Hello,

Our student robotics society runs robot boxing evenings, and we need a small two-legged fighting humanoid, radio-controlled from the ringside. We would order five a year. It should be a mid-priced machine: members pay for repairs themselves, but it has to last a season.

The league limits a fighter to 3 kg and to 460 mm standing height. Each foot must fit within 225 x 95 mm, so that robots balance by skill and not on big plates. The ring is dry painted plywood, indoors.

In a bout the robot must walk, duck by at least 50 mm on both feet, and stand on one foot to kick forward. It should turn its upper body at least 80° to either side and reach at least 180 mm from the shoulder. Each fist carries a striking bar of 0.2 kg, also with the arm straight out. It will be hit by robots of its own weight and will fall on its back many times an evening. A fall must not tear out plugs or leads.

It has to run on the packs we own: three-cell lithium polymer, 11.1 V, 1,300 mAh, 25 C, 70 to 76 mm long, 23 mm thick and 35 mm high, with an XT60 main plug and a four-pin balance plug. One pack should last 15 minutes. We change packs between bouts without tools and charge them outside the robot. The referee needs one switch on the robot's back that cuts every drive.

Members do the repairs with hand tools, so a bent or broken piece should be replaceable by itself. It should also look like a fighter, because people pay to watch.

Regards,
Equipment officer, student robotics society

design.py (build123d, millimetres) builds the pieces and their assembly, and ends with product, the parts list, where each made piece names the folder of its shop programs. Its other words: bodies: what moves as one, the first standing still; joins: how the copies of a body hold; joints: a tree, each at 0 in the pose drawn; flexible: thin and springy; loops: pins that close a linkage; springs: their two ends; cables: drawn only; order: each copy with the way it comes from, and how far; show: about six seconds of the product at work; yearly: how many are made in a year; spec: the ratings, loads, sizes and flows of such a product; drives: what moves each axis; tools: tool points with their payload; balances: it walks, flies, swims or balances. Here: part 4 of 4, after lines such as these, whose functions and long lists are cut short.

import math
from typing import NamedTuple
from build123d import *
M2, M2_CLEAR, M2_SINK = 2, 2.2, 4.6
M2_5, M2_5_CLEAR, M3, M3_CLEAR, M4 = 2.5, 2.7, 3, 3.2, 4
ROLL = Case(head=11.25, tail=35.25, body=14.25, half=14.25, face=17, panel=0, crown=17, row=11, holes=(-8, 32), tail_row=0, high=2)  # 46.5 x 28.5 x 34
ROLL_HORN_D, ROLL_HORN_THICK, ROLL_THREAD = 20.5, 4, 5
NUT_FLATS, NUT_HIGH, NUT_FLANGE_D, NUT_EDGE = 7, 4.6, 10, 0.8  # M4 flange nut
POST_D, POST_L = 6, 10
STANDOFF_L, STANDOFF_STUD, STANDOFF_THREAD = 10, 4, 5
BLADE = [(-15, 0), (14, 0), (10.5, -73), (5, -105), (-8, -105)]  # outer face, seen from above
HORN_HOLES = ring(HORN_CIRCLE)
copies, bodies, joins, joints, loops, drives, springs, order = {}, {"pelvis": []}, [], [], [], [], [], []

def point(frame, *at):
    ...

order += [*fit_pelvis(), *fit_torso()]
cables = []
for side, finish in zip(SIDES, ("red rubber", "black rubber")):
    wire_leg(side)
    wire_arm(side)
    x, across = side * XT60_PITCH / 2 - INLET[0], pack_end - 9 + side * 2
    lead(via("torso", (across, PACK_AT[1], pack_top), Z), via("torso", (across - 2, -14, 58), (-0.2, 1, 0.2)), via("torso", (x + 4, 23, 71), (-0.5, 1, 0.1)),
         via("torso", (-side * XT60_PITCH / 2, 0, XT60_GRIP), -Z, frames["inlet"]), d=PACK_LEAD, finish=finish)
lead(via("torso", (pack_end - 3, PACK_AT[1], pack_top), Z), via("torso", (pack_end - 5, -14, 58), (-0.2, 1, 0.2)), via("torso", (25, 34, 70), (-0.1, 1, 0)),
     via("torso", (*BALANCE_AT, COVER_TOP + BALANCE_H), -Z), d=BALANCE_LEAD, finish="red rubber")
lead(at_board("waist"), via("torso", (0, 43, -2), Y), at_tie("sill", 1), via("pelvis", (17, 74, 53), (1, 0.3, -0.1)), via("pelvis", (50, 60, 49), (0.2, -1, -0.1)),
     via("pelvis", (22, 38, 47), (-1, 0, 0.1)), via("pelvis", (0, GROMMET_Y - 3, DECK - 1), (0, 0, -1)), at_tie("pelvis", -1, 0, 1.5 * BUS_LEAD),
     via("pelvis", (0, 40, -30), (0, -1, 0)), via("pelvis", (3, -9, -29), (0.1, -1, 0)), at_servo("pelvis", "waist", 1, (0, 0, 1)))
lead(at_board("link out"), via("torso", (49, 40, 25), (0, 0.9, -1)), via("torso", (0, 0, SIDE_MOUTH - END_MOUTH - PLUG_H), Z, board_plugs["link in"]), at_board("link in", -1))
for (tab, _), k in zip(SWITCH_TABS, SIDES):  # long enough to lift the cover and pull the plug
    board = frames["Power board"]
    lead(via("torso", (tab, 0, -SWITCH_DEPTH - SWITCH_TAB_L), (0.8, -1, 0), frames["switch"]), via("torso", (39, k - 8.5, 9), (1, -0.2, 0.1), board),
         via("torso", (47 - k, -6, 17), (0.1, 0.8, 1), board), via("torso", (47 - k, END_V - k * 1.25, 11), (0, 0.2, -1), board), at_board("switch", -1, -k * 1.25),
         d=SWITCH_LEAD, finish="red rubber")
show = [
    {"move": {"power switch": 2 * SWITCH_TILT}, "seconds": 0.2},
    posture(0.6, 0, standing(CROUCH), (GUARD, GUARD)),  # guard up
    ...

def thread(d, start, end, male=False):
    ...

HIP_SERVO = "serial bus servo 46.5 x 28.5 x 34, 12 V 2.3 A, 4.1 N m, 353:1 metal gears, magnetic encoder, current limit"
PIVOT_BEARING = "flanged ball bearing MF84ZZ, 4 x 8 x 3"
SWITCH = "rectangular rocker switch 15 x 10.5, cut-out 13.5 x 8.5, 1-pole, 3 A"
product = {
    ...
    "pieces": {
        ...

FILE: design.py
        "Hip servo case": {"bought": HIP_SERVO, "material": "aluminium", "finish": "#303032 anodised aluminium", "grams": 78,
                           "threads": [thread(M2_5, (x, y, -ROLL.face), (x, y, ROLL_THREAD - ROLL.face)) for x, y in ROLL.rows(0, 1)]},
        "Hip servo output": {"bought": HIP_SERVO, "material": "aluminium", "finish": "aluminium", "grams": 4,
                             "threads": [thread(M2, (x, y, ROLL.horn), (x, y, ROLL.horn - ROLL_HORN_THICK)) for x, y in HORN_HOLES]},
        "Bus plug": {"bought": "keyed bus plug, 3 pins at 2.5 mm, 3 A", "material": "PA6", "finish": "#303032 plastic", "grams": 0.4},
        "Bus socket": {"bought": "keyed board socket, 3 pins at 2.5 mm, 3 A", "material": "PA6", "finish": "white plastic", "grams": 0.5},
        "Switch plug": {"bought": "keyed plug, 2 pins at 2.5 mm, 3 A", "material": "PA6", "finish": "white plastic", "grams": 0.2},
        "Switch socket": {"bought": "keyed board socket, 2 pins at 2.5 mm, 3 A", "material": "PA6", "finish": "white plastic", "grams": 0.3},
        "Battery socket": {"bought": "XT60PW angled board socket, 30 A, 60 A peak", "material": "PA6", "finish": "yellow plastic", "grams": 4},
        "Battery plug": {"bought": "XT60 plug, 30 A, 60 A peak", "material": "PA6", "finish": "yellow plastic", "grams": 3.5},
        "Balance plug": {"bought": "XH balance plug, 4 pins at 2.5 mm", "material": "PA6", "finish": "white plastic", "grams": 0.4},
        **{f"{place} tie": {"bought": "cable tie 2.5 x 100, nylon, 80 N", "material": "pa66", "finish": "black plastic", "grams": 0.2, "flexible": True}
           for place in ("Strut", "Fork", "Pelvis", "Sill")},
        "Grommet": {"bought": "rubber grommet for a 16 mm hole, 16 x 12, 2 mm panel", "material": "rubber", "finish": "black rubber", "grams": 1.44, "flexible": True},
        "Edge trim": {"bought": "U edge trim for 2 mm sheet, 38 long", "material": "rubber", "finish": "light grey rubber", "grams": 0.3, "flexible": True},
        "Rod sheath": {"bought": "PVC insulating sleeving 5 x 0.5, 80 long", "material": "PVC", "finish": "black plastic", "grams": 0.8},
        "Pivot bearing inner ring": {"bought": PIVOT_BEARING, "material": "bearing steel 100Cr6", "finish": "steel", "grams": 0.2},
        "Pivot bearing outer ring": {"bought": PIVOT_BEARING, "material": "bearing steel 100Cr6", "finish": "steel", "grams": 0.45},
        "Waist bearing inner ring": {"bought": "BEARING 6805"},
        "Waist bearing outer ring": {"bought": "BEARING 6805"},
        "Servo spacer": {"bought": "aluminium round spacer M2.5 x 12, plain, outside 5", "material": "aluminium", "finish": "plain aluminium", "grams": 0.45},
        "Waist post": {"bought": "aluminium round spacer M3 x 10, threaded, outside 6", "material": "aluminium", "finish": "plain aluminium", "grams": 0.61,
                       "threads": [thread(M3, (0, 0, 0), (0, 0, POST_L))]},
        "Standoff": {"bought": "male-female hexagon standoff M2 x 10 + 4, 4 across flats, brass", "material": "brass", "finish": "brass", "grams": 1.2,
                     "threads": [thread(M2, (0, 0, 0), (0, 0, -STANDOFF_STUD), True), thread(M2, (0, 0, STANDOFF_L), (0, 0, STANDOFF_L - STANDOFF_THREAD))]},
        "Clinch nut": {"bought": "CLINCH M3"},
        "Flange nut": {"bought": "serrated flange nut M4, class 8, zinc plated", "material": "steel, class 8", "finish": "zinc steel", "grams": 1.46,
                       "threads": [thread(M4, (0, 0, 0), (0, 0, NUT_HIGH))]},
        **{f"Screw M2x{length}": {"bought": f"ISO7045 M2x{length}"} for length in (4, 5, 6, 8, 16)},
        **{f"Screw M2x{length} countersunk": {"bought": f"ISO10642 M2x{length}"} for length in (4, 20)},
        **{f"Screw M3x{length}": {"bought": f"ISO7380 M3x{length}", "finish": "stainless steel"} for length in (5, 6)},
        **{f"Screw M2.5x{length}": {"bought": f"ISO7045 M2.5x{length}", "finish": "stainless steel"} for length in (4, 6)},
        "Tapping screw 2.2x6.5": {"bought": "TAPPING 2.2x6.5"},
        "Battery": {"bought": "lithium polymer pack, 3 cells, 11.1 V, 1300 mAh, 25 C, with 150 mm main and balance leads", "material": "ABS", "finish": "black plastic", "grams": 115},
        "Battery strap": {"bought": "hook-and-loop strap 10 x 250", "material": "fabric", "finish": "black fabric", "grams": 1},
        "Switch housing": {"bought": SWITCH, "material": "pa66", "finish": "black plastic", "grams": 1.4},
        "Switch rocker": {"bought": SWITCH, "material": "pa66", "finish": "black plastic", "grams": 0.5},
    },
    "bodies": bodies,
    "joins": joins,
    "joints": joints,
    "loops": loops,
    "springs": springs,
    "drives": drives,  # the gears, motor, sensor and driver of each are inside its bought servo
    "tools": [{"on": f"Gauntlet-{k + 1}", "at": point(place, 0, BLADE[-1][1], 0), "payload_kg": 0.2} for k, place in enumerate(copies["Gauntlet"])],
    "cables": cables,
    "order": order,
    "show": show,
    "spec": {"grams": 2200,
             "size": [None, None, 412], "volts": 11.1, "run_hours": 0.25},
}
